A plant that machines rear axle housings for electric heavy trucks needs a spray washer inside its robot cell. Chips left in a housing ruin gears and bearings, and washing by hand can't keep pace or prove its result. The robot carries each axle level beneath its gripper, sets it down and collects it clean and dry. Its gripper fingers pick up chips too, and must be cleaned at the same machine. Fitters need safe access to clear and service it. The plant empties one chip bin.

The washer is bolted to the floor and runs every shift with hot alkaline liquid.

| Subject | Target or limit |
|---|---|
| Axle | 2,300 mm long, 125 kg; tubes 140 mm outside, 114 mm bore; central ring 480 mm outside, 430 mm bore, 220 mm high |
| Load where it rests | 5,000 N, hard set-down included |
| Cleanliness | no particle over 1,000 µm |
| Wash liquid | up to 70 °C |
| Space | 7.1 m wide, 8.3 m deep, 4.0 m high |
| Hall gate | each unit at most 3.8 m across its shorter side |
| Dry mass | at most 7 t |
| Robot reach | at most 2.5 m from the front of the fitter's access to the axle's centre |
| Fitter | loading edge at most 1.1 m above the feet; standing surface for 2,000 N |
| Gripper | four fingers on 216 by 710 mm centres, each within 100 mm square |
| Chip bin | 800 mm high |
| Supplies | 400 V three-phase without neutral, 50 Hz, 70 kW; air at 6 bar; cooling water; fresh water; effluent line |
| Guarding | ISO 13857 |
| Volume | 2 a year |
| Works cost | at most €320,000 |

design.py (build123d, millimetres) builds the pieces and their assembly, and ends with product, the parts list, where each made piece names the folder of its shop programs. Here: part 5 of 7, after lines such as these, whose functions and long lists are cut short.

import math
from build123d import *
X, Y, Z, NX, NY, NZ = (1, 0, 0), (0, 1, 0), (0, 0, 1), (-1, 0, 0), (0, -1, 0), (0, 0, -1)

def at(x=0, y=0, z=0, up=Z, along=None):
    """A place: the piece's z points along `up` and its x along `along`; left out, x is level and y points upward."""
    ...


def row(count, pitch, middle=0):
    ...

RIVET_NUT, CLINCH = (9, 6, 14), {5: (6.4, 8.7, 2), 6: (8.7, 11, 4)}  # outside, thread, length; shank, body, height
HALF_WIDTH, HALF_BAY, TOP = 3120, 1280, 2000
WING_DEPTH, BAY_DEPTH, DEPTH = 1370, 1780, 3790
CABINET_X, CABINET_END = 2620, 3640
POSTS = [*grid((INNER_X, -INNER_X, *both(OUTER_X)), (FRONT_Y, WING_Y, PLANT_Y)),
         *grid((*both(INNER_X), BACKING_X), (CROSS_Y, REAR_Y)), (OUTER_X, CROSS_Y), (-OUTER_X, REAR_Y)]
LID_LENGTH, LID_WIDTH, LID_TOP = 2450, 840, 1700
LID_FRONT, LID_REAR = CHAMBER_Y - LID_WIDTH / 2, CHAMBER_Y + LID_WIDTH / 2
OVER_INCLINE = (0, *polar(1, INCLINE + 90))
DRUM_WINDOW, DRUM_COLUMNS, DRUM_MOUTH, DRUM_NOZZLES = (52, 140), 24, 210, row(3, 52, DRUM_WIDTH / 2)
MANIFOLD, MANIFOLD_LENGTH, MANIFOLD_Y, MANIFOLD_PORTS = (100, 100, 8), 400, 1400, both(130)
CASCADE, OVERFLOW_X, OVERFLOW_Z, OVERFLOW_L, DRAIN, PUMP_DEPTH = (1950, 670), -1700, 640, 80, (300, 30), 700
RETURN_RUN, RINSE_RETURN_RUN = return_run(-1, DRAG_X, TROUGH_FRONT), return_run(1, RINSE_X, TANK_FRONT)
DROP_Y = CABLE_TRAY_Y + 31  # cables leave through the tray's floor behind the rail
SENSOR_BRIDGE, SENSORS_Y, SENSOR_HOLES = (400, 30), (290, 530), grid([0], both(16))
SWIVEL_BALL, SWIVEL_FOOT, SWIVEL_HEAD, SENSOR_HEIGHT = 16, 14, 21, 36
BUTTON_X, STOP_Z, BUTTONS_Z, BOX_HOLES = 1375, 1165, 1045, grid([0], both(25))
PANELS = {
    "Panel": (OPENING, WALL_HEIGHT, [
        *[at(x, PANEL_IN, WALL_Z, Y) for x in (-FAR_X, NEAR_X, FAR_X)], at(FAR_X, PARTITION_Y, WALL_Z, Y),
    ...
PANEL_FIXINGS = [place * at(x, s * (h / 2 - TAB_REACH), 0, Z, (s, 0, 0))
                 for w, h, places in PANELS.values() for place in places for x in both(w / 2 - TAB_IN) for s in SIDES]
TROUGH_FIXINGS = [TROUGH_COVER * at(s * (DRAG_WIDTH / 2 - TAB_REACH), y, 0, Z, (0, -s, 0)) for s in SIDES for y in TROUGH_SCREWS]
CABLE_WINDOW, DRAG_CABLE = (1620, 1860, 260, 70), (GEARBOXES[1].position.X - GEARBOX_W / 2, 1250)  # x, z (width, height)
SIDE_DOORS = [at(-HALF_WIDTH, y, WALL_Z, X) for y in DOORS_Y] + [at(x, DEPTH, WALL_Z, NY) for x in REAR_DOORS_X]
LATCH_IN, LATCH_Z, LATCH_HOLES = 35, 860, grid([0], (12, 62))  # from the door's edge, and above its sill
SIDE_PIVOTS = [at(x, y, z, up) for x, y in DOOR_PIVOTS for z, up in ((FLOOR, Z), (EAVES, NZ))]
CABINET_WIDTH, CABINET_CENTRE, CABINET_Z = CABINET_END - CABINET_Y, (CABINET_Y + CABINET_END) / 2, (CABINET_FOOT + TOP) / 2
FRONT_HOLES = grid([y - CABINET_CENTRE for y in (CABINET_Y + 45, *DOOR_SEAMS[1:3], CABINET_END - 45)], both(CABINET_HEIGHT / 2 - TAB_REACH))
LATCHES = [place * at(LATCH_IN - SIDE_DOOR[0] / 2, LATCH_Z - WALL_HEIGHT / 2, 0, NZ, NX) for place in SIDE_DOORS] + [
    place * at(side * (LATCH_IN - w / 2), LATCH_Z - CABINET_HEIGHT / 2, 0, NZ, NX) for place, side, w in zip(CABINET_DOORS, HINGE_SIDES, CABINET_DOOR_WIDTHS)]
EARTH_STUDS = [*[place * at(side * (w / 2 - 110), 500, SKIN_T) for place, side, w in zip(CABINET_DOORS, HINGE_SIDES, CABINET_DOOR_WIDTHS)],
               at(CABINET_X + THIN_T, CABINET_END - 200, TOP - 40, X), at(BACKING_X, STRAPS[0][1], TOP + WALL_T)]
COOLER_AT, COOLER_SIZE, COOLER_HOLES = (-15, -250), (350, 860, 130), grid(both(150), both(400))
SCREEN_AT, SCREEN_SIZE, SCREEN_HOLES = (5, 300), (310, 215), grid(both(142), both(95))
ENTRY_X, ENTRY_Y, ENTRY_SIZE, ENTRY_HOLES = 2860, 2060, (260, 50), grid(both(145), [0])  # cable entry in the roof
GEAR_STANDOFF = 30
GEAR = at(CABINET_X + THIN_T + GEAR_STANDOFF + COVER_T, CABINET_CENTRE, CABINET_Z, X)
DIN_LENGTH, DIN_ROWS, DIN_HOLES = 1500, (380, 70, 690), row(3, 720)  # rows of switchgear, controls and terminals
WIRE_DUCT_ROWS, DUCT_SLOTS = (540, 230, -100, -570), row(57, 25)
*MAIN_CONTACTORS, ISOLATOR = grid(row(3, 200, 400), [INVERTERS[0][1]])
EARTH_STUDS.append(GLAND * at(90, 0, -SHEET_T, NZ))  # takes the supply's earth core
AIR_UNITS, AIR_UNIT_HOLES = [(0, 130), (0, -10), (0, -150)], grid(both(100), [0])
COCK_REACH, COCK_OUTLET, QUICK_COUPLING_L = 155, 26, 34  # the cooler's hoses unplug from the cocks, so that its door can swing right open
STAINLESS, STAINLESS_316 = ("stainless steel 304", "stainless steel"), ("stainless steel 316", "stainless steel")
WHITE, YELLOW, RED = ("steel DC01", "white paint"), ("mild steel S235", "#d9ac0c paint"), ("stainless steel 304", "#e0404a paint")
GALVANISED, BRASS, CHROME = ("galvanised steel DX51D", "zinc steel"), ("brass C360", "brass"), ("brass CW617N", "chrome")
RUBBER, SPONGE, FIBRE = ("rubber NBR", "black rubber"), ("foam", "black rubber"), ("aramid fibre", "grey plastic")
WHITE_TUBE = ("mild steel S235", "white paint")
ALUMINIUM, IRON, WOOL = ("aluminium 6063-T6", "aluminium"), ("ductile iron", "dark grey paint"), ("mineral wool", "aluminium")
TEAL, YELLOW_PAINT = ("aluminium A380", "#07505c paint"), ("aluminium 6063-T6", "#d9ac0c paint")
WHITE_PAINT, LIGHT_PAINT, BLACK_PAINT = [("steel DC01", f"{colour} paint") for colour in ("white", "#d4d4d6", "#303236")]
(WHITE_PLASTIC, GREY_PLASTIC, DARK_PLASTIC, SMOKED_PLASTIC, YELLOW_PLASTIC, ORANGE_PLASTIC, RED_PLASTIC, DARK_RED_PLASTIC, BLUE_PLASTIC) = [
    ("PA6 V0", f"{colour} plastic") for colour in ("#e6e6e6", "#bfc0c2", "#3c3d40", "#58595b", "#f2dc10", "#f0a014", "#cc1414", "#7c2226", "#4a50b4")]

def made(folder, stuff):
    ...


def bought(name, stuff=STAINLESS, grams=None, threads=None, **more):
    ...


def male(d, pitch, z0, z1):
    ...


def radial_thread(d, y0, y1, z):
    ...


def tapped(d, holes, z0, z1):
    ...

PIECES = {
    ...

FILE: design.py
    "Hood base": made("hood_base", STAINLESS),
    "Hood cheek": made("hood_cheek", STAINLESS),
    "Hood top": made("hood_top", STAINLESS),
    "Fan duct": made("fan_duct", STAINLESS),
    "Fan": bought("centrifugal extraction fan 400 V 0.75 kW, 1000 m3/h", LIGHT_PAINT, 22000),
    "Hood bolt": bought("ISO4017 M6x12"),
    "Cable tray": made("cable_tray", STAINLESS),
    "Sensor bridge": made("sensor_bridge", STAINLESS),
    "Swivel foot": bought("lockable ball joint mount M6 for a sensor", STAINLESS, 30, [male(6, 1, 0, -8)]),
    "Swivel head": bought("lockable ball joint mount M6 for a sensor", STAINLESS, 55, tapped(4, SENSOR_HOLES, SWIVEL_HEAD, SWIVEL_HEAD - 5)),
    "Optical sensor": bought("laser distance sensor 24 V", ORANGE_PLASTIC, 70),
    "Sensor screw": bought("ISO4762 M4x40"),
    "Tower cap": made("tower_cap", STAINLESS),
    "Tower foot": bought("signal tower 24 V, three lamps, on a foot", WHITE_PLASTIC, 200),
    "Tower lamps": bought("signal tower 24 V, three lamps, on a foot", SMOKED_PLASTIC, 350),
    "Step": made("step", STAINLESS),
    "Deck": made("deck", STAINLESS),
    "Stair cheek": made("stair_cheek", STAINLESS),
    "Stringer": made("stringer", STAINLESS),
    "Front guard post": made("front_guard_post", YELLOW),
    "Rear guard post": made("rear_guard_post", YELLOW),
    "Guard foot": made("guard_foot", YELLOW),
    "Guard cap": made("guard_cap", YELLOW),
    "Tie pad": made("tie_pad", STAINLESS),
    "Guard tie": made("guard_tie", YELLOW),
    "Mesh lug": made("mesh_lug", YELLOW),
    "Mesh clamp": made("mesh_clamp", STAINLESS),
    "Left mesh panel": bought("welded wire guard panel 728 x 1715, black", BLACK_PAINT, 9000),
    "Right mesh panel": bought("welded wire guard panel 728 x 1715, grey", LIGHT_PAINT, 9000),
    "Mesh screw": bought("ISO7380 M6x30"),
    "Light curtain": bought("safety light curtain type 4, 24 V, sender or receiver", YELLOW_PAINT, 2000),
    "Curtain screw": bought("ISO7380 M6x16"),
    "Button bracket": made("button_bracket", YELLOW),
    "Stop box": bought("emergency stop station, two channels", YELLOW_PLASTIC, 200, tapped(5, BOX_HOLES, 0, 10)),
    "Stop button": bought("emergency stop station, two channels", RED_PLASTIC, 20),
    "Button box": bought("control station, three push buttons 24 V", GREY_PLASTIC, 350, tapped(5, BOX_HOLES, 0, 10)),
    "Button screw": bought("ISO7380 M5x10"),
    "Stand leg": made("stand_leg", STAINLESS),
    "Stand rail": made("stand_rail", STAINLESS),
    "Stand tie": made("stand_tie", STAINLESS),
    "Stand gusset": made("stand_gusset", STAINLESS),
    "Stand foot": made("stand_foot", STAINLESS),
    "Stand stud": bought("ROD M16x175"),
    "Stud nut": bought("ISO4032 M16"),
    "Tub": made("tub", STAINLESS),
    "Tub side": made("tub_side", STAINLESS),
    "Tub front": made("tub_front", STAINLESS),
    "Tub rear": made("tub_rear", STAINLESS),
    "Tub top": made("tub_top", STAINLESS),
    "Window frame": made("window_frame", STAINLESS),
    "Finger spray bar": made("finger_spray_bar", STAINLESS),
    "Finger air bar": made("finger_air_bar", STAINLESS),
    "Washer feed pipe": made("washer_feed_pipe", STAINLESS),
    "Washer inlet": made("washer_inlet", STAINLESS),
    "Washer air pipe": made("washer_air_pipe", STAINLESS),
    "Washer air stub": made("washer_air_stub", STAINLESS),
    "Washer drain pipe": made("washer_drain_pipe", STAINLESS),
    "Port neck": made("port_neck", STAINLESS),
    "Port coupling": bought("pipe clamp coupling 88.9", STAINLESS, 800),
    "Port cap": bought("blanking cap 88.9 for a clean-out port", DARK_RED_PLASTIC, 120),
    "Panel": made("panel", WHITE),
    "Coupling panel": made("coupling_panel", WHITE),
    "Pipe panel": made("pipe_panel", WHITE),
    "Cable panel": made("cable_panel", WHITE),
    "Return panel": made("return_panel", WHITE),
    "Drag panel": made("drag_panel", WHITE),
    "Service panel": made("service_panel", WHITE),
    "Washer end panel": made("washer_end_panel", WHITE),
    "Rinse panel": made("rinse_panel", WHITE),
    "Flank panel": made("flank_panel", WHITE),
    "Bay panel": made("bay_panel", WHITE),
    "Link panel": made("link_panel", WHITE),
    "Middle panel": made("middle_panel", WHITE),
    "Fascia": made("fascia", WHITE),
    "Skirt panel": made("skirt_panel", WHITE),
    "Middle skirt panel": made("middle_skirt_panel", WHITE),
    "Washer side panel": made("washer_side_panel", WHITE),
    "Edge trim": bought("self-adhesive edge protector", RUBBER),
    "Grommet": bought("push-in cable grommet for a 25 mm hole", RUBBER),
    "Panel tab": made("panel_tab", STAINLESS),
    "Panel screw": bought("ISO7380 M6x8"),
    "Vented door": made("vented_door", WHITE),
    "Door grille": made("door_grille", WHITE),
    "Door stop": made("door_stop", STAINLESS),
    "Door pivot": made("door_pivot", BRASS),
    "Rivet nut": bought("blind rivet nut M6, knurled, flush head", threads=tapped(6, [(0, 0)], 0, RIVET_NUT[2])),
    "Door latch": bought("swing handle latch with key lock", WHITE_PLASTIC, 90, tapped(5, LATCH_HOLES, 0, 10)),
    "Rod lock": bought("rod latch unit with detent, worked by a swing handle", STAINLESS, 150),
    "Lock rod": bought("rod latch unit with detent, worked by a swing handle", STAINLESS, 340),
    "Rod slider": bought("rod latch unit with detent, worked by a swing handle", STAINLESS, 10, tapped(8, [(0, 0)], 0, 10)),
    "Upper lock rod": bought("round latch rod 8 x 800, one end M8", STAINLESS, 315, [male(8, 1.25, 0, 12)]),
    "Cabinet carcass": made("cabinet_carcass", WHITE),
    "Cabinet front": made("cabinet_front", WHITE),
    "Door stile": made("door_stile", WHITE_TUBE),
    "Cooler door bar": made("cooler_door_bar", WHITE_TUBE),
    "Screen door bar": made("screen_door_bar", WHITE_TUBE),
    "Cooler door gasket": made("cooler_door_gasket", SPONGE),
    "Screen door gasket": made("screen_door_gasket", SPONGE),
    "Cabinet floor": made("cabinet_floor", WHITE),
    "Cabinet roof": made("cabinet_roof", WHITE),
    "Cabinet strap": made("cabinet_strap", STAINLESS),
    "Cooler door": made("cooler_door", WHITE),
    "Middle door": made("middle_door", WHITE),
    "Screen door": made("screen_door", WHITE),
    "Cabinet pivot": made("cabinet_pivot", BRASS),
    "Cabinet cooler": bought("air to water heat exchanger 400 V two-phase 60 W, 1 kW of cooling", WHITE_PAINT, 16000, tapped(5, COOLER_HOLES, 0, 10)),
    "Screen bezel": bought("touch panel 12 inch, 24 V", DARK_PLASTIC, 1800, tapped(5, SCREEN_HOLES, 0, 10)),
    "Screen glass": bought("touch panel 12 inch, 24 V", GREY_PLASTIC, 150),
    "Cable entry": bought("cable entry frame with grommets", DARK_PLASTIC, 60),
    "Gear standoff": bought("hexagon spacer M8 x 30", threads=tapped(8, [(0, 0)], 0, GEAR_STANDOFF)),
    "Gear plate": made("gear_plate", STAINLESS),
    "Mounting rail": bought("top-hat rail 35 x 7.5, EN 60715", GALVANISED),
    "Wire duct": bought("slotted wiring duct 60 x 80", GREY_PLASTIC),
    "Pump inverter": bought("frequency inverter 400 V 7.5 kW, safe torque off", DARK_PLASTIC, 4500),
    "Small inverter": bought("frequency inverter 400 V 0.75 kW, safe torque off", DARK_PLASTIC, 1500),
    "Isolator": bought("main switch 400 V 160 A with 125 A fuses, side operated", GREY_PLASTIC, 3500),
    "Isolator handle": bought("padlockable side handle with shaft, IP65", RED_PLASTIC, 330, tapped(5, BOX_HOLES, 0, 10)),
    "Distribution block": bought("distribution block 400 V 160 A, three poles of 12 ways, clip-on", GREY_PLASTIC, 1200),
    "Main contactor": bought("safety contactor 400 V 150 A, coil 24 V", DARK_PLASTIC, 3600),
    "Earth stud": bought("weld-on earthing boss M8 with washers and nut"),
    "Mains gland": bought("cable gland M63x1.5 for cables of 34 to 45", GREY_PLASTIC, threads=[male(63, 1.5, 0, -15)]),
    "Gland nut": bought("lock nut M63x1.5 for a cable gland", GREY_PLASTIC, threads=[{**male(63, 1.5, 0, 8), "male": False}]),
    "Breaker": bought("motor circuit breaker 400 V, clip-on", WHITE_PLASTIC, 300),
    "Contactor": bought("contactor 400 V 32 A, coil 24 V, clip-on", DARK_PLASTIC, 450),
    "Power supply": bought("power supply 400 V to 24 V 20 A, clip-on", ALUMINIUM, 1200),
    "Controller": bought("PLC 24 V, 48 inputs and 32 outputs, clip-on", DARK_PLASTIC, 1800),
    "Safety controller": bought("safety controller 24 V, two channels, clip-on", YELLOW_PLASTIC, 500),
    "Terminal strip": bought("terminal blocks, 90 ways, clip-on", GREY_PLASTIC, 1100),
    "Air plate": made("air_plate", STAINLESS),
    "Air service unit": bought("filter regulator with dump valve 24 V, G3/8, 6 bar", BLUE_PLASTIC, 900),
    "Valve island": bought("valve island 24 V, 21 solenoid valves and 16 inputs", ALUMINIUM, 1200),
    "Pressure switches": bought("pressure and flow switches 24 V on a manifold", ORANGE_PLASTIC, 500),
    "Blow valves": bought("six solenoid valves G1/2 on a manifold, 24 V 8 W", ALUMINIUM, 2200),
    "Blow service unit": bought("filter regulator with dump valve 24 V, G1, 6 bar, automatic drain", ALUMINIUM, 3800),
    "Water plate": made("water_plate", STAINLESS),
    "Water cock": bought("angle ball valve 1/2 inch with lever, bulkhead M16x1.5", CHROME, 450,
                         [male(16, 1.5, 0, -20), radial_thread(16, -COCK_OUTLET, 11 - COCK_OUTLET, COCK_REACH)]),
    "Quick coupling": bought("self-sealing breakaway quick coupling M16x1.5 with hose plug", CHROME, threads=[male(16, 1.5, 0, -9)]),
    "Cock lever": bought("angle ball valve 1/2 inch with lever, bulkhead M16x1.5", BLUE_PLASTIC, 20),
}

# ================================================================ Joins: the first piece of a row is joined to each of the others that it touches
SILLS = ("Wing sill", "Joint sill", "Bay sill", "Rear sill", "Rinse sill", "Cabinet cross sill")
SIDE_SILLS = ("Flank sill", "Link sill", "Plant sill", "Door sill", "Cabinet sill")
RAILS = ("Flank rail", "Link rail", "Plant rail", "Door rail", "Cabinet rail", "Wing rail", "Bay rail", "Rear rail", "Rinse rail")
BEARERS = ("Wing rail-1", "Wing rail-2", "Wing rail-11", "Bay rail-1", "Bay rail-2", "Rinse rail-1", "Rinse rail-2", "Rinse rail-5")
FORK_TUBES = ("Wing fork tube", "Plant fork tube", "Cabinet fork tube")
DRIP_TRAYS = ("Wash drip tray", "Filter drip tray", "Rinse drip tray")
END_WALLS, HEADERS = ("Drain end wall", "Air end wall"), ("Front header", "Rear header")
TROUGH_SIDES, MIST_DUCTS = ("Trough drive side", "Trough outlet side"), ("Left mist duct", "Right mist duct")
GUARD_POSTS, TUB_ENDS = ("Front guard post", "Rear guard post"), ("Tub front", "Tub rear")
DIN_UNITS = ("Breaker", "Contactor", "Power supply", "Controller", "Safety controller", "Distribution block", "Terminal strip")
CABINET_LEAVES = ("Cooler door", "Middle door", "Screen door")
TROUGH_TABS = [f"Panel tab-{len(PANEL_FIXINGS) + k + 1}" for k in range(len(TROUGH_FIXINGS))]
CABINET_TABS = [f"Panel tab-{len(PANEL_FIXINGS + TROUGH_FIXINGS) + k + 1}" for k in range(len(FRONT_HOLES))]
WELDS = [  # TIG; wetted seams are continuous, the others stitched. Stainless is then pickled and passivated, plain steel powder coated
    ("Post", *SILLS, *SIDE_SILLS, *RAILS, "Post cap", "Tower cap"), *[(fork, *SILLS, *DRIP_TRAYS) for fork in FORK_TUBES],
    ("Cabinet cross sill-2", "Plant sill", "Cabinet sill"), ("Sill cap", "Cabinet sill"), ("Bay sill", "Flank sill-3", "Flank sill-6"),
    *[(bearer, "Plant sill", "Door sill") for bearer in BEARERS],
    ("Plant rail", "Bay rail-5", "Bay rail-6", "Bay rail-7"), ("Door sill", "Wing sill-3"), ("Door rail", "Wing rail-9"),
    ("Mullion", *SILLS, "Door sill", *RAILS), ("Skirt mullion", "Bay sill", "Bay rail"), ("Door stop", "Door rail", "Rear rail"),
    ("Drip tray end", *DRIP_TRAYS),
    ("Panel tab", *SILLS, *SIDE_SILLS, *RAILS, "Post", "Stand leg"), ("Post", "Air plate", "Water plate"),
    ("Cable tray", "Tray splice", "Wing rail", "Bay rail", "Rinse rail", "Cabinet rail"), ("Sensor bridge", "Flank rail"),
    ("Cabinet strap", "Plant rail", "Plant sill", "Cabinet sill"),
    ("Chamber shell", *END_WALLS, *HEADERS, "Chamber rim", "Rest beam", "Chamber stub", "Gutter plate", "Return tee"),
    *[(wall, "Chamber rim", "Chamber leg", "Chamber beam", "Spray bar", "Blow bar", "Upper blow bar", "Bush pad", "Lance pad", "Gutter plate",
       "Return stay") for wall in END_WALLS],
    *[(upright, "Header cap", "Header crossover", "Spray bar") for upright in HEADERS],
    ("Chamber leg", "Flank sill", "Post cap"), ("Chamber beam", "Hinge post", "Cylinder lug"), ("Hinge post", "Post cap", "Pillow pad"),
    ("Rest bracket", "Rest beam", "Header crossover"),
    ("Lance beam", "Lance bracket", "Lance flange"), ("Lance tube", "Lance head", "Lance inlet"), ("Lock cheek", "Chamber rim"),
    ("Lid shell", "Lid end", "Lid rib", "Lid strap", "Lid flange", "Lid arm", "Lid crank", "Lock lug", "Spray pad"), ("Lid flange", "Lid end"),
    ("Home bracket", "Spray pad"), ("Spray hub", "Spray arm"), ("Arm cap", "Spray arm"),
    *[(side, "Trough floor", "Trough end", "Discharge hood", "Chute front", "Chute guard", "Lower chain shoe", "Upper chain shoe", "Chain rail",
       "Drive pad") for side in TROUGH_SIDES],
    *[(fitting, *TROUGH_SIDES) for fitting in ("Trough tie", "Nut plate", "Jack lug", "Drain valve", "Bypass pipe", *TROUGH_TABS)],
    ("Trough end", "Trough floor"), ("Drive slide", "Drive pad"),
    ("Shaft hub", "Sprocket", "Drum disc"), ("Drum shell", "Drum disc", "Drum ring"), ("Drum neck", "Drum ring"), ("Scraper", "Drag chain"),
    *[(f"{bath} tank", f"{bath} tank front", f"{bath} tank rear", f"{bath} tank cover", "Wing rail", "Rinse rail") for bath in ("Wash", "Rinse")],
    ("Heater socket", "Wash tank rear", "Rinse tank rear"), ("Drain valve", "Wash tank front", "Rinse tank front"),
    ("Trough floor", "Wing rail"), ("Drag apron", "Wing sill"), ("Bush pad", *TROUGH_SIDES),
    ("Bay rail", "Filter plate", "Separator plate"), ("Filtrate pipe", "Trough outlet side", "Wash tank"),
    ("Backwash bar", "Backwash cap", "Backwash plate"), ("Return stub", "Trough end", "Rinse tank front"), ("Overflow stub", "Wash tank front"),
    ("Bypass pipe", "Wash tank"), ("Cascade pipe", "Wash tank", "Rinse tank"), ("Pipe flange", "Pump pipe", "Rinse pump pipe"),
    ("Changeover valve", "Bag filter"), ("Changeover valve-1", "Wash riser"), ("Changeover valve-2", "Pump pipe"),
    ("Bag filter-3", "Rinse pump pipe", "Rinse riser"), ("Return stay", "Return pipe", "Rinse return pipe"),
    ("Main stay", "Roof main", "Bay rail"), ("Riser stay", "Wash riser", "Rinse riser", "Plant rail", "Bay rail"),
    ("Branch stay-1", "Roof branch", "Link rail"), ("Branch stay-2", "Branch riser", "Plant rail"),
    ("Air stay", "Air drop pipe", "Plant rail"),
    ("Butterfly valve", "Wash riser", "Rinse riser", "Main elbow"),
    ("Main tee", "Roof main", "Feed pipe"), ("Manifold", "Manifold cap", "Pipe stub", "Chamber stub"),
    ("Water valve", "Branch riser", "Roof branch", "Washer feed pipe", "Washer inlet"),
    ("Air valve", "Air drop pipe", "Washer air pipe", "Washer air stub"), ("Pipe stub", "Wash tank front"),
    ("Pipe bracket", "Post", "Wing feed pipe", "Wing air pipe", "Wing drain pipe"),
    ("Vapour duct", "Wash tank cover", "Plenum top"), ("Plenum", "Plenum end", "Plenum top", "Plenum drain", "Bay rail"),
    ("Condenser shell", "Condenser front", "Condenser rear", "Plenum top", "Bay rail"),
    ("Condenser front", "Condenser baffle", *MIST_DUCTS), ("Condenser rear", "Condenser baffle"),
    *[(piece, "Hood base", "Hood top") for piece in ("Hood cheek", "Fan duct")], ("Handle", "Hatch", "Condenser cover"),
    *[(piece, "Step", "Deck") for piece in ("Stair cheek", "Stringer")],
    *[(post, "Guard foot", "Guard cap", "Guard tie", "Mesh lug", "Button bracket") for post in GUARD_POSTS], ("Tie pad", "Stair cheek"),
    ("Stand leg", "Stand rail", "Stand tie", "Stand gusset", "Tub", "Tub side", "Tub top"),
    ("Tub", *TUB_ENDS, "Tub side", "Drain elbow"), ("Tub side", *TUB_ENDS, "Tub top"),
    ("Tub rear", "Finger spray bar", "Finger air bar", "Washer inlet", "Washer air stub"),
    ("Tub front", "Finger spray bar", "Finger air bar", "Port neck"), ("Window frame", "Tub top"), ("Stand foot", "Stand stud"),
    ("Cabinet carcass", "Cabinet floor", "Cabinet roof"), ("Cabinet floor", *CABINET_TABS), ("Cabinet roof", *CABINET_TABS, "Roof nut plate"),
    ("Door grille", "Vented door"),
    ("Door stile", *CABINET_LEAVES), *[(f"{leaf} bar", leaf, "Door stile") for leaf in CABINET_LEAVES],
    ("Earth stud", *CABINET_LEAVES, "Cabinet floor", "Cabinet strap"), ("Earth stud-4", "Cabinet carcass"),
]
# Every pipe that crosses from the front module to the plant module parts at a coupling
CLAMPS = [("Return coupling", "Return tee", "Return valve", "Return pipe", "Rinse return pipe", "Return stub"),
          ("Large coupling", "Pipe stub", "Chamber stub", "Feed pipe", *MIST_DUCTS, "Wing drain pipe", "Washer drain pipe", "Drain elbow",
           "Roof main", "Main elbow"),
          ("Medium coupling", "Small pump", "Branch riser", "Roof branch", "Wing feed pipe", "Washer feed pipe"),
          ("Small coupling", "Air drop pipe", "Wing air pipe", "Washer air pipe"), ("Port coupling", "Port neck", "Port cap"),
          ("Mesh band", "Drum mesh", "Drum shell"),
          ("Mounting rail", *DIN_UNITS)]  # each unit's own spring clip grips the rail
# Bearings, seals, bushes and spring pins bring their own interference, and are drawn at their nominal size
PRESS_FITS = [("Spindle bearing ring", "Spindle"), ("Union housing", "Spindle bearing", "Union seal"), ("Drive pad", "Lip seal"),
              ("Lance bush", "Lance seal"), ("Drum seal", "Drum neck"),
              ("Clinch nut", "Condenser front", "Condenser rear", "Cabinet roof"),  # the sheet flows into the nut's undercut
              ("Large clinch nut", "Condenser cover", "Cabinet roof", "Cabinet floor"),
              ("Rivet nut", "Door sill", "Door rail", "Rear sill", "Rear rail", "Front guard post"),  # upset behind the wall by its setting tool
              ("Hub pin", "Shaft hub", "Head shaft", "Tail shaft", "Drum shaft"), ("Pillow pin", "Pillow block", "Pillow pad"),
              ("Grommet", "Drag panel"), ("Coil grommet", "Condenser rear")]  # its groove snaps over the sheet
BONDS = [("Lid gasket", "Chamber rim"), ("Tank lagging", "Wash tank", "Rinse tank"),
         ("Screen glass", "Screen bezel"), ("Edge trim", "Cable panel", "Pipe panel"),
         ("Cabinet front", *[f"{leaf} gasket" for leaf in CABINET_LEAVES])]
RESTING = [("Hatch", "Wash tank cover", "Rinse tank cover"), ("Truck axle", "Vee rest")]

NAMED, COPIES = {}, {}  # the copies that each name means; place, lowest and highest corner of each copy


def start(run):
    return at(*run[2][0])


def copies(make, places, **uses):
    """A copy of the piece at each place. Where the same piece has further uses, joins and order call those copies by the use's name."""
    title = lambda words: words.removeprefix("make_").replace("_", " ").capitalize()
    part, placed = make().solid(), []
    for use, spots in {make.__name__: places, **uses}.items():
        for place in spots:
            placed.append(Solid(part.wrapped.Moved(place.wrapped)))
            copy, box = f"{title(make.__name__)}-{len(placed)}", placed[-1].bounding_box(optimal=False)
            COPIES[copy] = place, tuple(box.min), tuple(box.max)
            NAMED.setdefault(title(use), []).append(copy)
    return placed


def every(*names):
    """The copies that these names mean."""
    return [copy for name in names for copy in ([name] if name in COPIES else NAMED[name])]


def some(name, first, last):
    return NAMED[name][first - 1:last]


def touch(a, b, gap=0.25):
    """Whether the boxes round two copies share a face, or more."""
    (_, low_a, high_a), (_, low_b, high_b) = COPIES[a], COPIES[b]
    shared = sorted(min(p, q) - max(u, v) for p, q, u, v in zip(high_a, high_b, low_a, low_b))
    return shared[0] > -gap and shared[1] > gap


def joins(rows, kind):
    return [[a, b, kind] for first, *others in rows for a in every(first) for b in every(*others) if touch(a, b)]


# ================================================================ Order of assembly
ROOF_BEAMS = ("Plant rail-1", "Plant rail-2", "Bay rail-5", "Bay rail-6", "Bay rail-7")  # go on when the plant has been lowered in
BAY_LINING = ("Panel-5", "Panel-6", "Panel-7", "Link panel")  # goes on before the pipes in front of it


def put(way, travel, *names):
    """One step for each copy, which comes from `way`."""
    return [{"put": [copy], "from": way, "travel": travel} for copy in every(*names)]


def insert(travel, *names, end=1):
    """Each copy comes in along its own z, as a screw does; with end = -1, from the other side."""
    ways = {}
    for copy in every(*names):
        ways.setdefault((copy.rpartition("-")[0], tuple(round(end * v, 6) + 0 for v in Plane(COPIES[copy][0]).z_dir)), []).append(copy)
    return [{"put": batch, "from": way, "travel": travel} for (_, way), batch in ways.items()]


def singly(travel, *names):
    """As insert, with a step for each copy."""
    return [step for copy in every(*names) for step in insert(travel, copy)]


def steer(moves, *names):
    """Brought in by several straight moves, which are given from its place outward."""
    return [{"put": every(*names), "path": moves}]


def under_rail(inward, *names):
    """Stays pass under a roof beam from its inner side, and rise between it and their pipe."""
    return steer([(0, 0, -60), tuple(Vector(inward) * 250)], *names)


def hang(travel, *names, aside=()):
    """Each panel comes from its outer side, and its four screws follow it."""
    steps = []
    for copy in every(*names):
        last, moves = 4 * every(*PANELS).index(copy) + 4, [tuple(Plane(COPIES[copy][0]).z_dir * -travel), *aside]
        steps += steer(moves, copy) + steer(moves, *some("Panel screw", last - 3, last))
    return steps


def together(way, travel, *names):
    """The parts of one bought unit, or copies that go in side by side."""
    return [{"put": every(*names), "from": way, "travel": travel}]


def group(name, way, travel, first, *steps):
    """Built aside on its first piece or bought unit, and then brought in."""
    base = every(first) if isinstance(first, str) else every(*first)
    return [{"group": name, "steps": [{"put": base}, *sum(steps, [])]}, {"put": ["@" + name], "from": way, "travel": travel}]


def pairs():
    """Number and outward direction of the left and the right one of a pair."""
    return (1, NX), (2, X)


def frame_order():
    tabs, rails = len(PANEL_FIXINGS) - 12, [copy for copy in every(*RAILS) if copy not in ROOF_BEAMS]
    trays = [group(tray.lower(), Z, 300, tray, insert(50, *some("Drip tray end", 2 * k - 1, 2 * k))) for k, tray in enumerate(DRIP_TRAYS, 1)]
    return [[{"put": every(*FORK_TUBES)}], put(Z, 300, *SILLS, "Post", *SIDE_SILLS), *trays, put(Z, 300, *rails, "Post cap-1"),
            put(Z, 50, *some("Post cap", 2, len(POSTS) - 1), "Tower cap", "Sensor bridge", "Cabinet strap", "Earth stud-5"),
            put(Z, 50, "Filter plate", "Separator plate"), put(Y, 100, "Sill cap", *some("Mullion", 1, 9), "Skirt mullion"),
            put(NX, 100, "Mullion-10", "Mullion-11"), put(X, 150, "Air plate", "Water plate"),
            insert(100, "Door stop", *some("Panel tab", 1, tabs), end=-1), insert(160, "Joint bolt", "Joint nut")]


def chamber_order():
    manifold = group("spray manifold", Z, 800, "Header crossover", put(NY, 100, "Front header"), put(Y, 100, "Rear header"),
                     put(X, 100, "Header cap"), insert(100, "Spray bar", *every("Nozzle")[:-len(DRUM_NOZZLES)]))
    feed = group("feed manifold", Y, 200, "Manifold", insert(50, "Manifold cap"), put(NY, 50, "Chamber stub-1"))
    chamber = group("chamber", Z, 2000, "Chamber shell", put(Z, 700, "Gutter plate", "Rest beam"), put(NZ, 50, "Return tee"), manifold,
                    put(Z, 700, "Rest bracket"), put(NX, 100, "Drain end wall"), put(Z, 500, "Blow bar", "Upper blow bar"), put(X, 100, "Air end wall"),
                    put(Y, 400, "Chamber beam", "Hinge post"), put(NZ, 900, "Chamber leg"),
                    put(Z, 100, "Cylinder lug", "Pillow pad", *some("Post cap", len(POSTS), len(POSTS) + 4)),
                    put(Z, 100, "Chamber rim", "Lock cheek"), feed, insert(50, "Bush pad-1", "Bush pad-2", "Lance pad"),
                    insert(150, "Chamber stub-2", "Chamber stub-3", "Air fitting"))
    returns = [put(out, 100, f"Return coupling-{k}", f"Return valve-{k}", f"Return coupling-{k + 2}") for k, out in pairs()]
    return [chamber, *returns, steer([(-100, 0, 0), (0, -200, 0)], "Return pipe"),
            [{**put(X, 100, "Rinse return pipe")[0], "turn": {"at": RINSE_RETURN_RUN[2][0], "axis": X, "angle": 60}}],
            *[put(out, 250, f"Return stay-{k}") for k, out in pairs()], put(Y, 100, "Return coupling-5", "Return coupling-6")]


def plant_order():
    wheels = [group(f"chain wheel {k}", way, 300, f"Sprocket-{k}", insert(50, f"Shaft hub-{k}")) for k, way in enumerate([OVER_INCLINE] * 2 + [Z] * 2, 1)]
    drag = group("drag", Y, 2500, "Trough floor", put(NX, 100, "Trough drive side", "Drive pad-2"), put(X, 100, "Trough outlet side", "Drain valve-3"),
                 put(NY, 100, "Lower chain shoe", "Upper chain shoe", "Trough end", *some("Return stub", 1, 1)), insert(60, "Chain rail", "Nut plate", "Jack lug"),
                 put(Y, 400, "Chute front", "Discharge hood"), put(NZ, 50, "Chute guard"), put(Z, 400, "Trough tie"),
                 put(Z, 50, *TROUGH_TABS), insert(50, "Bush pad-3", "Bush pad-4"),
                 group("drive slide", NX, 100, "Drive slide", insert(50, "Drive pad-1")), insert(50, "Bearing pad", "Slide washer", "Slide bolt"),
                 insert(100, "Jack nut", "Jack screw"), *wheels, put(X, 500, "Head shaft", "Tail shaft"), insert(60, *some("Hub pin", 1, 4)),
                 [{"put": [chain], "in_place": "threaded"} for chain in every("Drag chain")], together(Z, 500, *some("Scraper", 1, 8)),
                 together(OVER_INCLINE, 300, *some("Scraper", 9, 14)), insert(100, "Incline cover", end=-1), insert(30, *some("Cover screw", 1, 6)))
    tanks = [group(f"{bath} bath", Y, 80, f"{bath} tank", put(NY, 100, f"{bath} tank front", f"Drain valve-{k}", stub),
                   put(Y, 100, f"{bath} tank rear", *some("Heater socket", *sockets)))
             for k, bath, stub, sockets in ((1, "Wash", "Pipe stub-2", (1, 6)), (2, "Rinse", every("Return stub")[1], (7, 9)))]
    drum = group("drum", Z, 600, "Drum shell", put(NX, 250, "Drum disc", "Shaft hub-5"), put(X, 50, "Drum ring", "Drum neck"),
                 put(X, 250, "Drum mesh", "Mesh band-2", "Drum seal"), put(NX, 100, "Mesh band-1"))
    backwash = group("backwash bar", Z, 0, "Backwash bar", put(NX, 50, "Backwash cap"), put(Z, 100, "Backwash plate"),
                     insert(30, *every("Nozzle")[-len(DRUM_NOZZLES):]))[:1] + [{"put": ["@backwash bar"], "path": [(400, 0, 0), (0, 0, 350)]}]
    filters = group("twin filter", Z, 100, "Bag filter-1", put(X, 100, "Changeover valve", "Bag filter-2"))
    deliveries = [group(run.lower(), Z, 60, run, put(NZ, 50, f"Pipe flange-{k}")) for k, run in enumerate(("Pump pipe", "Rinse pump pipe"), 1)]
    under_lids = ("Plant bolt-19", "Plant bolt-25")
    return [drag, put(Y, 100, "Drag apron"), *tanks, put(NY, 150, "Overflow stub"), put(Z, 500, "Filtrate pipe", "Bypass pipe", "Cascade pipe"),
            put(Z, 200, "Wash tank cover", "Rinse tank cover", *some("Riser stay", 3, 4)), drum,
            put(NX, 200, "Drum shaft"), insert(60, "Hub pin-5", end=-1), backwash, insert(30, "Backwash bolt"),
            filters, put(Z, PUMP_DEPTH + 30, "Wash pump", "Rinse pump", "Small pump", "Skimmer"), put(Z, 100, "Bag filter-3", "Oil separator", "Dosing pump"),
            singly(80, *[bolt for bolt in every("Plant bolt") if bolt not in under_lids], "Tank lagging"), steer([(0, 0, 80), (0, -100, 0)], *under_lids),
            put(Z, 60, "Flange gasket", "Medium coupling-1", "Branch riser", "Wash riser", "Rinse riser"), *deliveries,
            steer([(0, 0, 70), (60, 0, 0)], "Flange bolt-4"), singly(70, *some("Flange bolt", 1, 3), *some("Flange bolt", 5, 8)),
            singly(25, "Flange nut"), put(Z, 80, *ROOF_BEAMS, "Cable tray", "Tray splice"),
            under_rail(X, *some("Riser stay", 1, 1)), under_rail(NX, *some("Riser stay", 2, 2), "Branch stay-2"),
            insert(80, "Bush gasket"), *[group(f"lance gland {k}", out, 80, f"Lance bush-{k}", insert(20, f"Lance seal-{k}", end=-1)) for k, out in pairs()],
            insert(80, *some("Bush washer", 1, 8), *some("Bush screw", 1, 8)), hang(40, *BAY_LINING), put(NY, 50, "Main stay")]


def roof_order():
    plenum = group("plenum", Z, 300, "Plenum", insert(60, "Plenum end", "Plenum drain"), put(Z, 50, "Plenum top"))
    condensers = [group(f"condenser {k}", Z, 200, f"Condenser shell-{k}", put(NY, 50, f"Condenser front-{k}"), put(Z, 600, f"Condenser baffle-{k}"),
                        put(Y, 50, f"Condenser rear-{k}")) for k in (1, 2)]
    coils = [steer([(0, -50, 0), (0, 0, 600)], coil) for coil in every("Cooling coil")]
    feed = group("feed spool", Z, 100, "Feed pipe", put(NY, 100, "Large coupling-1", "Pipe stub-1"))  # its stub is welded on in place
    covers = [group(f"condenser cover {k}", Z, 100, f"Condenser cover-{k}", put(Z, 50, *some("Handle", 2 * k + 1, 2 * k + 2)),
                    insert(20, *some("Large clinch nut", 2 * k - 1, 2 * k))) for k in (1, 2)]
    hood = group("fan hood", Z, 100, "Hood base", put(Z, 100, "Fan duct", "Hood top"), insert(100, "Hood cheek"))
    main = group("roof main", Z, 300, "Main tee",
                 *[put(out, 60, f"Roof main-{k}", f"Large coupling-{k + 6}", f"Main elbow-{k}") for k, out in pairs()], put(Y, 50, "Butterfly valve"))
    return [plenum, put(Y, 50, "Air drop pipe"), under_rail(X, "Air stay"), put(NX, 50, "Branch stay-1"),
            feed, main, put(Z, 100, "Water valve-1", "Roof branch"),
            put(NZ, 60, "Medium coupling-3", "Wing feed pipe"), put(X, 50, "Air valve-1"), put(NY, 100, "Small coupling-2", "Large coupling-4"),
            put(NY, 200, "Wing air pipe", "Wing drain pipe"), put(NY, 1500, "Pipe bracket-2", "Pipe bracket-1"),
            put(Y, 100, *some("Large coupling", 2, 3)), *[steer([(0, 50, 0), (0, 0, 100)], duct) for duct in MIST_DUCTS],
            *condensers, insert(20, *some("Clinch nut", 1, 8)), put(Z, 100, "Vapour duct"),
            *coils, insert(60, "Coil washer", "Coil bolt", "Coil grommet"), *covers, insert(30, "Condenser screw"),
            hood, put(Z, 100, "Fan"), singly(20, "Hood bolt")]


def mechanism_order():
    steps = [put(NX, 30, "Lip seal"), put(NX, 160, "Set collar"), insert(20, "Key-2", "Key-3", "Set screw-2", "Set screw-3"),
             together(NX, 160, "Drag gearmotor", "Drag output"), together(NX, 160, "Drum gearmotor", "Drum output"),
             together(X, 100, "Head bearing", "Head bearing ring"), singly(22, "Drive bolt", "Set screw-1"),
             insert(40, "Shaft end washer", "Shaft end screw-2", "Shaft end screw-3", "Head bearing bolt"),
             insert(80, "Tail bush", *some("Bush washer", 9, 16), *some("Bush screw", 9, 16)),
             *[steer([(0, 0, 100), tuple(Vector(out) * -500)], f"Vee rest-{k}") for k, out in pairs()],
             put(Z, 600, "Banjo locator"), insert(50, "Rest washer", "Rest bolt"), put(Z, 600, "Truck axle"), put(Z, 100, "Lid gasket")]
    for k, out in pairs():
        steps += [group(f"lance {k}", out, 450, f"Lance tube-{k}", insert(50, f"Lance inlet-{k}"), insert(50, f"Lance head-{k}", end=-1),
                        insert(50, f"Rod coupler-{k}")),
                  group(f"lance drive {k}", out, 400, f"Lance beam-{k}", insert(50, f"Lance flange-{k}", end=-1), insert(50, f"Lance bracket-{k}"),
                        together(out, 100, f"Lance cylinder-{k}", f"Lance piston-{k}"), insert(30, *some("Lance cylinder screw", 4 * k - 3, 4 * k)))]
    steps += [insert(30, "Lance flange bolt", "Hose tail", "Air check valve", *some("Hose valve", 2, 3), "Pressure sensor")]
    steps += [together(NY, 100, f"Pillow block-{k}", f"Pillow ring-{k}") for k in (1, 2, 3)] + [insert(50, "Pillow washer", "Pillow bolt", "Pillow pin")]
    arm = group("spray arm", NZ, 100, "Spray hub", put(NZ, 100, "Spray arm"), insert(30, "Arm cap", "Arm nozzle"))
    union = group("rotary union", Z, 150, "Union housing", put(Z, 120, "Union seal-2", "Lantern ring"), put(NZ, 300, "Spindle"),
                  together(Z, 150, "Spindle bearing", "Spindle bearing ring"), put(NZ, 100, "Union seal-1", "Guide bush"),
                  insert(30, "Guide washer", "Guide screw", "Hose valve-1"))
    steps += [group("lid", Z, 500, "Lid shell", put(NZ, 200, "Lid rib", "Lid end", "Lid flange"), put(Y, 100, "Lid arm", "Lid crank"),
                    put(NY, 100, "Lock lug", "Lid strap"), put(Z, 50, "Spray pad"), union, insert(30, "Union bolt"), put(NY, 100, "Home bracket"),
                    put(Z, 120, "Spindle spacer"), insert(20, "Key-1"), together(Z, 150, "Spray gearmotor", "Spray output"),
                    singly(30, "Spray motor bolt", "Home sensor", "Sensor nut", "Home disc", "Shaft end screw-1"),
                    arm, *[steer([tuple(Vector(out) * 30), (0, -60, 0)], f"Dog screw-{k}") for k, out in pairs()]),
              put(X, 2300, "Hinge shaft"), insert(90, "Hinge hub", "Hub washer", "Hub screw"), insert(15, "Hinge set screw")]
    for k, out in pairs():
        steps += [together(Y, 200, f"Lid cylinder-{k}", f"Lid piston-{k}"),
                  together(out, 60, f"Lock cylinder-{k}", f"Lock bolt-{k}"),
                  group(f"hatch {k}", Z, 100, f"Hatch-{k}", put(Z, 50, f"Handle-{k}"))]
    return steps + [put(Y, 100, "Eye shim"), insert(150, "Pivot screw"), insert(90, "Pivot nut", "Lock screw"), insert(900, "Heater"),
                    insert(PUMP_DEPTH + 30, "Bath probe"), put(Z, 50, "Fill valve", "Trough cover"), insert(40, "Level switch", *some("Cover screw", 7, 10))]


def latch_order(k):
    """The rod lock from inside and down through the door's edge, the handle from outside, and the screws that hold both."""
    inward = tuple(Plane(LATCHES[k - 1]).z_dir * -30)
    upper = [k - len(SIDE_DOORS)] * (k > len(SIDE_DOORS))
    return (steer([(0, 0, 15), inward], f"Rod lock-{k}", f"Lock rod-{k}", *[f"Rod slider-{n}" for n in upper])
            + insert(30, f"Door latch-{k}", *some("Latch screw", 2 * k - 1, 2 * k)) + insert(850, *[f"Upper lock rod-{n}" for n in upper]))


def cabinet_order():
    fittings = (insert(30, "Cabinet cooler", *some("Door unit screw", 1, 4)), [],
                together(X, 80, "Screen bezel", "Screen glass") + insert(30, *some("Door unit screw", 5, 8)))
    doors = [group(leaf.lower(), X, 100, leaf, put(NX, 50, *some("Door stile", 2 * k - 1, 2 * k), f"{leaf} bar", f"Earth stud-{k}"), fittings[k - 1],
                   latch_order(len(SIDE_DOORS) + k), insert(30, *every("Door shim")[len(SIDE_PIVOTS):][2 * k - 2:2 * k], end=-1),
                   insert(30, *some("Cabinet pivot", 2 * k - 1, 2 * k), end=-1))
             for k, leaf in enumerate(CABINET_LEAVES, 1)]
    cabinet = group("cabinet", X, 600, "Cabinet carcass", insert(500, "Earth stud-4"), put(NZ, 50, "Cabinet floor"), put(Z, 50, "Cabinet roof"),
                    insert(50, "Earth stud-6", "Roof nut plate", "Roof plug"),
                    together(X, 100, *CABINET_TABS), insert(50, *some("Clinch nut", 9, 10), *some("Large clinch nut", 5, 8)),
                    insert(500, "Gear standoff"), insert(30, *some("Standoff screw", 1, 6)), insert(500, "Gear plate", *some("Standoff screw", 7, 12)),
                    insert(500, "Mounting rail", "Wire duct", "Pump inverter", "Small inverter", "Isolator", "Main contactor", "Cable entry"),
                    insert(500, "Gear screw", *DIN_UNITS), insert(40, "Gland nut"), put(Y, 250, "Isolator handle"),
                    together(Y, 50, "Stop box-2", "Stop button-2"), insert(30, *some("Button screw", 5, 8)),
                    put(X, 100, "Cabinet front", *[f"{leaf} gasket" for leaf in CABINET_LEAVES]), insert(60, *some("Cover screw", 11, 18)),
                    *doors, insert(30, "Cabinet pivot screw"))
    return [cabinet, insert(100, "Strap bolt", "Mains gland", "Air service unit", "Valve island", "Pressure switches", "Blow valves",
                            *some("Air unit screw", 1, 8)),
            insert(100, "Blow service unit", *some("Air unit screw", 9, 10)),
            *[together(X, 100, f"Water cock-{k}", f"Cock lever-{k}") for k in (1, 2)], insert(30, "Quick coupling"),
            together(Z, 50, "Tower foot", "Tower lamps"),
            *[together(Z, 50, f"Swivel foot-{k}", f"Swivel head-{k}") for k in (1, 2, 3, 4)],
            insert(50, "Tower screw", *some("Optical sensor", 1, 4), *some("Sensor screw", 1, 8))]


def outside_order():
    fixings, cladding = len(PANEL_FIXINGS), ("Washer side panel", "Washer end panel")
    others = every(*cladding, *BAY_LINING, "Bay panel", "Drag panel", "Pipe panel")
    steps = [hang(40, "Bay panel", "Drag panel"), hang(150, "Pipe panel", aside=[(-400, 0, 0)]),
             hang(150, *[copy for copy in every(*PANELS) if copy not in others]), insert(150, "Edge trim", "Grommet", end=-1),
             together(Y, 50, "Stop box-3", "Stop button-3"), insert(30, *some("Button screw", 9, 10))]
    for k, out in enumerate((NX, NX, Y, Y), 1):
        ends = (2 * k - 1, (0, 0, 30)), (2 * k, (0, 0, -30))
        steps += [*[steer([lift, tuple(Vector(out) * 80)], f"Rivet nut-{n}") for n, lift in ends],
                  group(f"plant door {k}", out, 100, f"Vented door-{k}", insert(30, f"Door grille-{k}"), latch_order(k),
                        insert(30, *some("Door shim", 2 * k - 1, 2 * k), *some("Door pivot", 2 * k - 1, 2 * k), end=-1)),
                  *[steer([lift, tuple(Vector(out) * -80)], *some("Door pivot screw", n, n)) for n, lift in ends]]
    steps += [group("platform", NY, 500, "Stringer", put(Z, 200, "Step", "Deck"), put(NX, 50, "Stair cheek-1"), put(X, 50, "Stair cheek-2"),
                    insert(50, "Tie pad"))]
    for k, (post, lug) in enumerate((("Front guard post-1", 3), ("Rear guard post-1", 1), ("Front guard post-2", 5), ("Rear guard post-2", 7)), 1):
        steps += [group(f"guard post {k}", Z, 700, f"Guard foot-{k}", put(Z, 50, post, f"Guard cap-{k}"),
                        put(X, 100, f"Guard tie-{k}", *some("Mesh lug", lug, lug + 1), *["Button bracket"] * (k == 3)))]
    feet = [group(f"stand foot {k}", NZ, 150, f"Stand foot-{k}", put(Z, 180, f"Stand stud-{k}", f"Stud nut-{k}")) for k in (1, 2, 3, 4)]
    washer = group("gripper washer", NY, 500, "Tub", put(Y, 50, "Tub side", "Tub rear"), put(Z, 100, "Finger spray bar", "Finger air bar"),
                   put(NY, 100, "Tub front", "Port neck"), put(NZ, 500, "Stand leg", "Stand rail", "Stand tie", "Stand gusset"),
                   put(Z, 50, "Tub top", "Window frame"), insert(50, *some("Panel tab", fixings - 11, fixings), end=-1),
                   put(Y, 50, "Washer air stub", "Air valve-2", "Washer air pipe", "Washer inlet"), put(Z, 100, "Water valve-2", "Washer feed pipe"),
                   put(NZ, 100, "Drain elbow"), put(Y, 60, "Large coupling-6", "Washer drain pipe"), hang(80, *cladding),
                   insert(60, "Port coupling", "Port cap", "Optical sensor-5", *some("Sensor screw", 9, 10)),
                   *feet, insert(150, *some("Stud nut", 5, 8)))
    return steps + [insert(40, "Tie screw"), insert(40, *some("Rivet nut", 9, 12), end=-1),
                    insert(100, "Left mesh panel", "Right mesh panel", "Mesh clamp", "Mesh screw", "Light curtain", "Curtain screw", "Button box"),
                    together(NY, 100, "Stop box-1", "Stop button-1"), insert(30, *some("Button screw", 1, 4)),
                    put(NY, 60, "Large coupling-5", "Medium coupling-2", "Small coupling-1"), washer]


# ================================================================ Cables and hoses
POWER, EARTH, SIGNAL, AIR, WATER = "#8c8e92 plastic", "#8cb428 plastic", "#b4b6ba plastic", "#3c78c8 plastic", "#9a9ca0 rubber"
UNDER_ROOF, BEHIND_CHAMBER, WING_LANE, WING_GATE = CABLE_WINDOW[1], MANIFOLD_Y + 90, 1245, 1225  # the ways that cables take
OVER_LANCE, HOSE_LANE = 1425, UNDER_ROOF + 22
TO_WASHER = [(-1615, 300, UNDER_ROOF), (-1615, 300, 840), (-1570, 22, 840), (-1570, 22, 885), (-1570, -150, 885), (-1570, -350, 930)]
AIR_UNIT_GAPS = ((AIR_UNITS[1][1] + 45, AIR_UNITS[0][1] - 22), (AIR_UNITS[2][1] + 20, AIR_UNITS[1][1] - 45))


def cable(d, finish, *corners):
    """A cable through its corners, which are rounded. A corner is (x, y, z) on the frame, or (x, y, z, body)."""
    points, through = [Vector(*corner[:3]) for corner in corners], []
    for k, (a, b) in enumerate(zip(points, points[1:])):
        way, setback = (b - a).normalized(), min(4 * d, 0.49 * (b - a).length)
        for corner, point in ((corners[k], a + way * setback * (k > 0)), (corners[k + 1], b - way * setback * (k < len(points) - 2))):
            through.append([corner[3] if len(corner) > 3 else "frame", [round(v, 1) for v in point], [round(v, 3) for v in way]])
    return {"d": d, "finish": finish, "through": through}


def terminal(copy, side, offset=0):
    """A terminal in the top (side = 1) or bottom (-1) of a unit on the gear plate, `offset` from its middle."""
    place, _, high = COPIES[copy]
    return GEAR.position.X + 25, place.position.Y + offset, place.position.Z + side * min(150, high[2] - place.position.Z)


def lead(d, sheath, a, b):
    """A lead between two terminals: into the nearest duct, and round the ducts' ends if it changes rows."""
    ends = terminal(*a), terminal(*b)
    x, round_y = ends[0][0], CABINET_CENTRE - DIN_LENGTH / 2 - 60
    z0, z1 = [min((CABINET_Z + z for z in WIRE_DUCT_ROWS), key=lambda z: abs(z - end[2])) for end in ends]
    return cable(d, sheath, ends[0], (*ends[0][:2], z0), *[(x, round_y, z) for z in (z0, z1) if z0 != z1], (*ends[1][:2], z1), ends[1])

def mains_cores():
    """Three cores of 70 mm2, in front of the ducts: from the isolator through both contactors to the distribution block."""
    (first, middle), (second, _), runs = *MAIN_CONTACTORS, []
    top, bottom = middle + 150, middle - 150
    for pole in row(3, 30):
        links = [[(a + pole, end, 100), (a + pole, end + way * (125 + pole), 100), (b - pole, end + way * (125 + pole), 100), (b - pole, end, 100)]
                 for a, b, end, way in ((ISOLATOR[0], second, top, 1), (second, first, bottom, -1))]
        links.append([(first + pole, top, 100), (first + pole, WIRE_DUCT_ROWS[2] + 40, 100), (first + pole, DIN_ROWS[1] - 48, 50)])
        runs += [cable(15, "black plastic", *[tuple((GEAR * at(*corner)).position) for corner in link]) for link in links]
    return runs


def panel_wiring():
    """Breakers 1 and 2 feed the 24 V supply and the cooler; each of the others has its own lead from the distribution block."""
    starters = every("Pump inverter", "Small inverter", "Contactor")
    power = [(("Isolator-1", 1, 75), ("Breaker-1", 1)), (("Breaker-1", 1), ("Breaker-2", 1)), (("Breaker-1", -1), ("Power supply-1", 1, 25)),
             (("Breaker-2", -1), ("Terminal strip-1", -1, -240))]
    for k, starter in enumerate(starters):
        power += [(("Distribution block-1", 1, 25 * k - 150), (f"Breaker-{k + 3}", -1)), ((f"Breaker-{k + 3}", 1), (starter, 1)),
                  ((starter, -1), ("Terminal strip-1", -1, 25 * k - 215))]
    control = [(("Power supply-1", -1), ("Controller-1", -1, -150)), (("Controller-1", -1, 150), ("Safety controller-1", -1, -25)),
               (("Controller-1", 1), ("Terminal strip-1", -1, 135)), (("Safety controller-1", 1), ("Terminal strip-1", -1, 235)),
               (("Controller-1", 1, 100), ("Terminal strip-2", -1, -260))]
    control += [(("Safety controller-1", -1, 25 * k), (f"Main contactor-{k + 1}", 1, 50)) for k in (0, 1)]
    runs = mains_cores() + [lead(d, sheath, *ends) for d, sheath, leads in ((9, "black plastic", power), (5, AIR, control)) for ends in leads]
    for k, stud in enumerate(EARTH_STUDS):
        end, (near, tip) = terminal("Terminal strip-2", 1, 20 * k), [tuple((stud * at(z=z)).position) for z in (70, 14)]
        over = [(ENTRY_X + 120, ENTRY_Y + 14, z) for z in (TOP - 90, near[2])] if near[2] > TOP else [(CABINET_X + 200, near[1], z) for z in (TOP - 90, 1400)]
        door = ("cooler door", "middle door", "screen door")[k:k + 1]
        runs.append(cable(5 if door else 11, EARTH, end, (*end[:2], TOP - 90), *over[:1 if k == 3 else 2], (*near, *door), (*tip, *door)))
    return runs


def from_cabinet(lane, drop_x):
    """From its terminals up through the cabinet's roof, along the tray, and down through its floor at drop_x."""
    x, y = ENTRY_X - 112 + 16 * (lane % 15), ENTRY_Y - 10 + 20 * (lane // 15)
    end = terminal("Terminal strip-1", 1, 18 * lane - 265)
    under_z, hop_z, tray_y, tray_z = TOP - 70, TOP + 62, BAY_DEPTH + 12 + 11 * (lane % 5), TOP + 9 + 5 * (lane // 5)
    return [end, (*end[:2], under_z), (x, y, under_z), (x, y, hop_z), (x, tray_y, hop_z), (CABINET_X - 100, tray_y, tray_z),
            (drop_x + 200, tray_y, tray_z), (drop_x + 100, DROP_Y, tray_z), (drop_x, DROP_Y, tray_z), (drop_x, DROP_Y, UNDER_ROOF)]


def from_above(x, y, z):
    return x, [(x, y, UNDER_ROOF), (x, y, z)]


def to_bay(x, z):
    """Down in the right wing, and round the chamber's end wall."""
    return [(x, WING_LANE, UNDER_ROOF), (x, WING_LANE, z), (WING_GATE, WING_LANE, z), (WING_GATE, BEHIND_CHAMBER, z)]


def over_hinge(x, z):
    """Up behind the chamber, and in a loop onto the lid."""
    return [(x, BEHIND_CHAMBER, z), (x, BEHIND_CHAMBER, LID_TOP + 60), (x, LID_REAR - 40, LID_TOP + 50, "lid")]
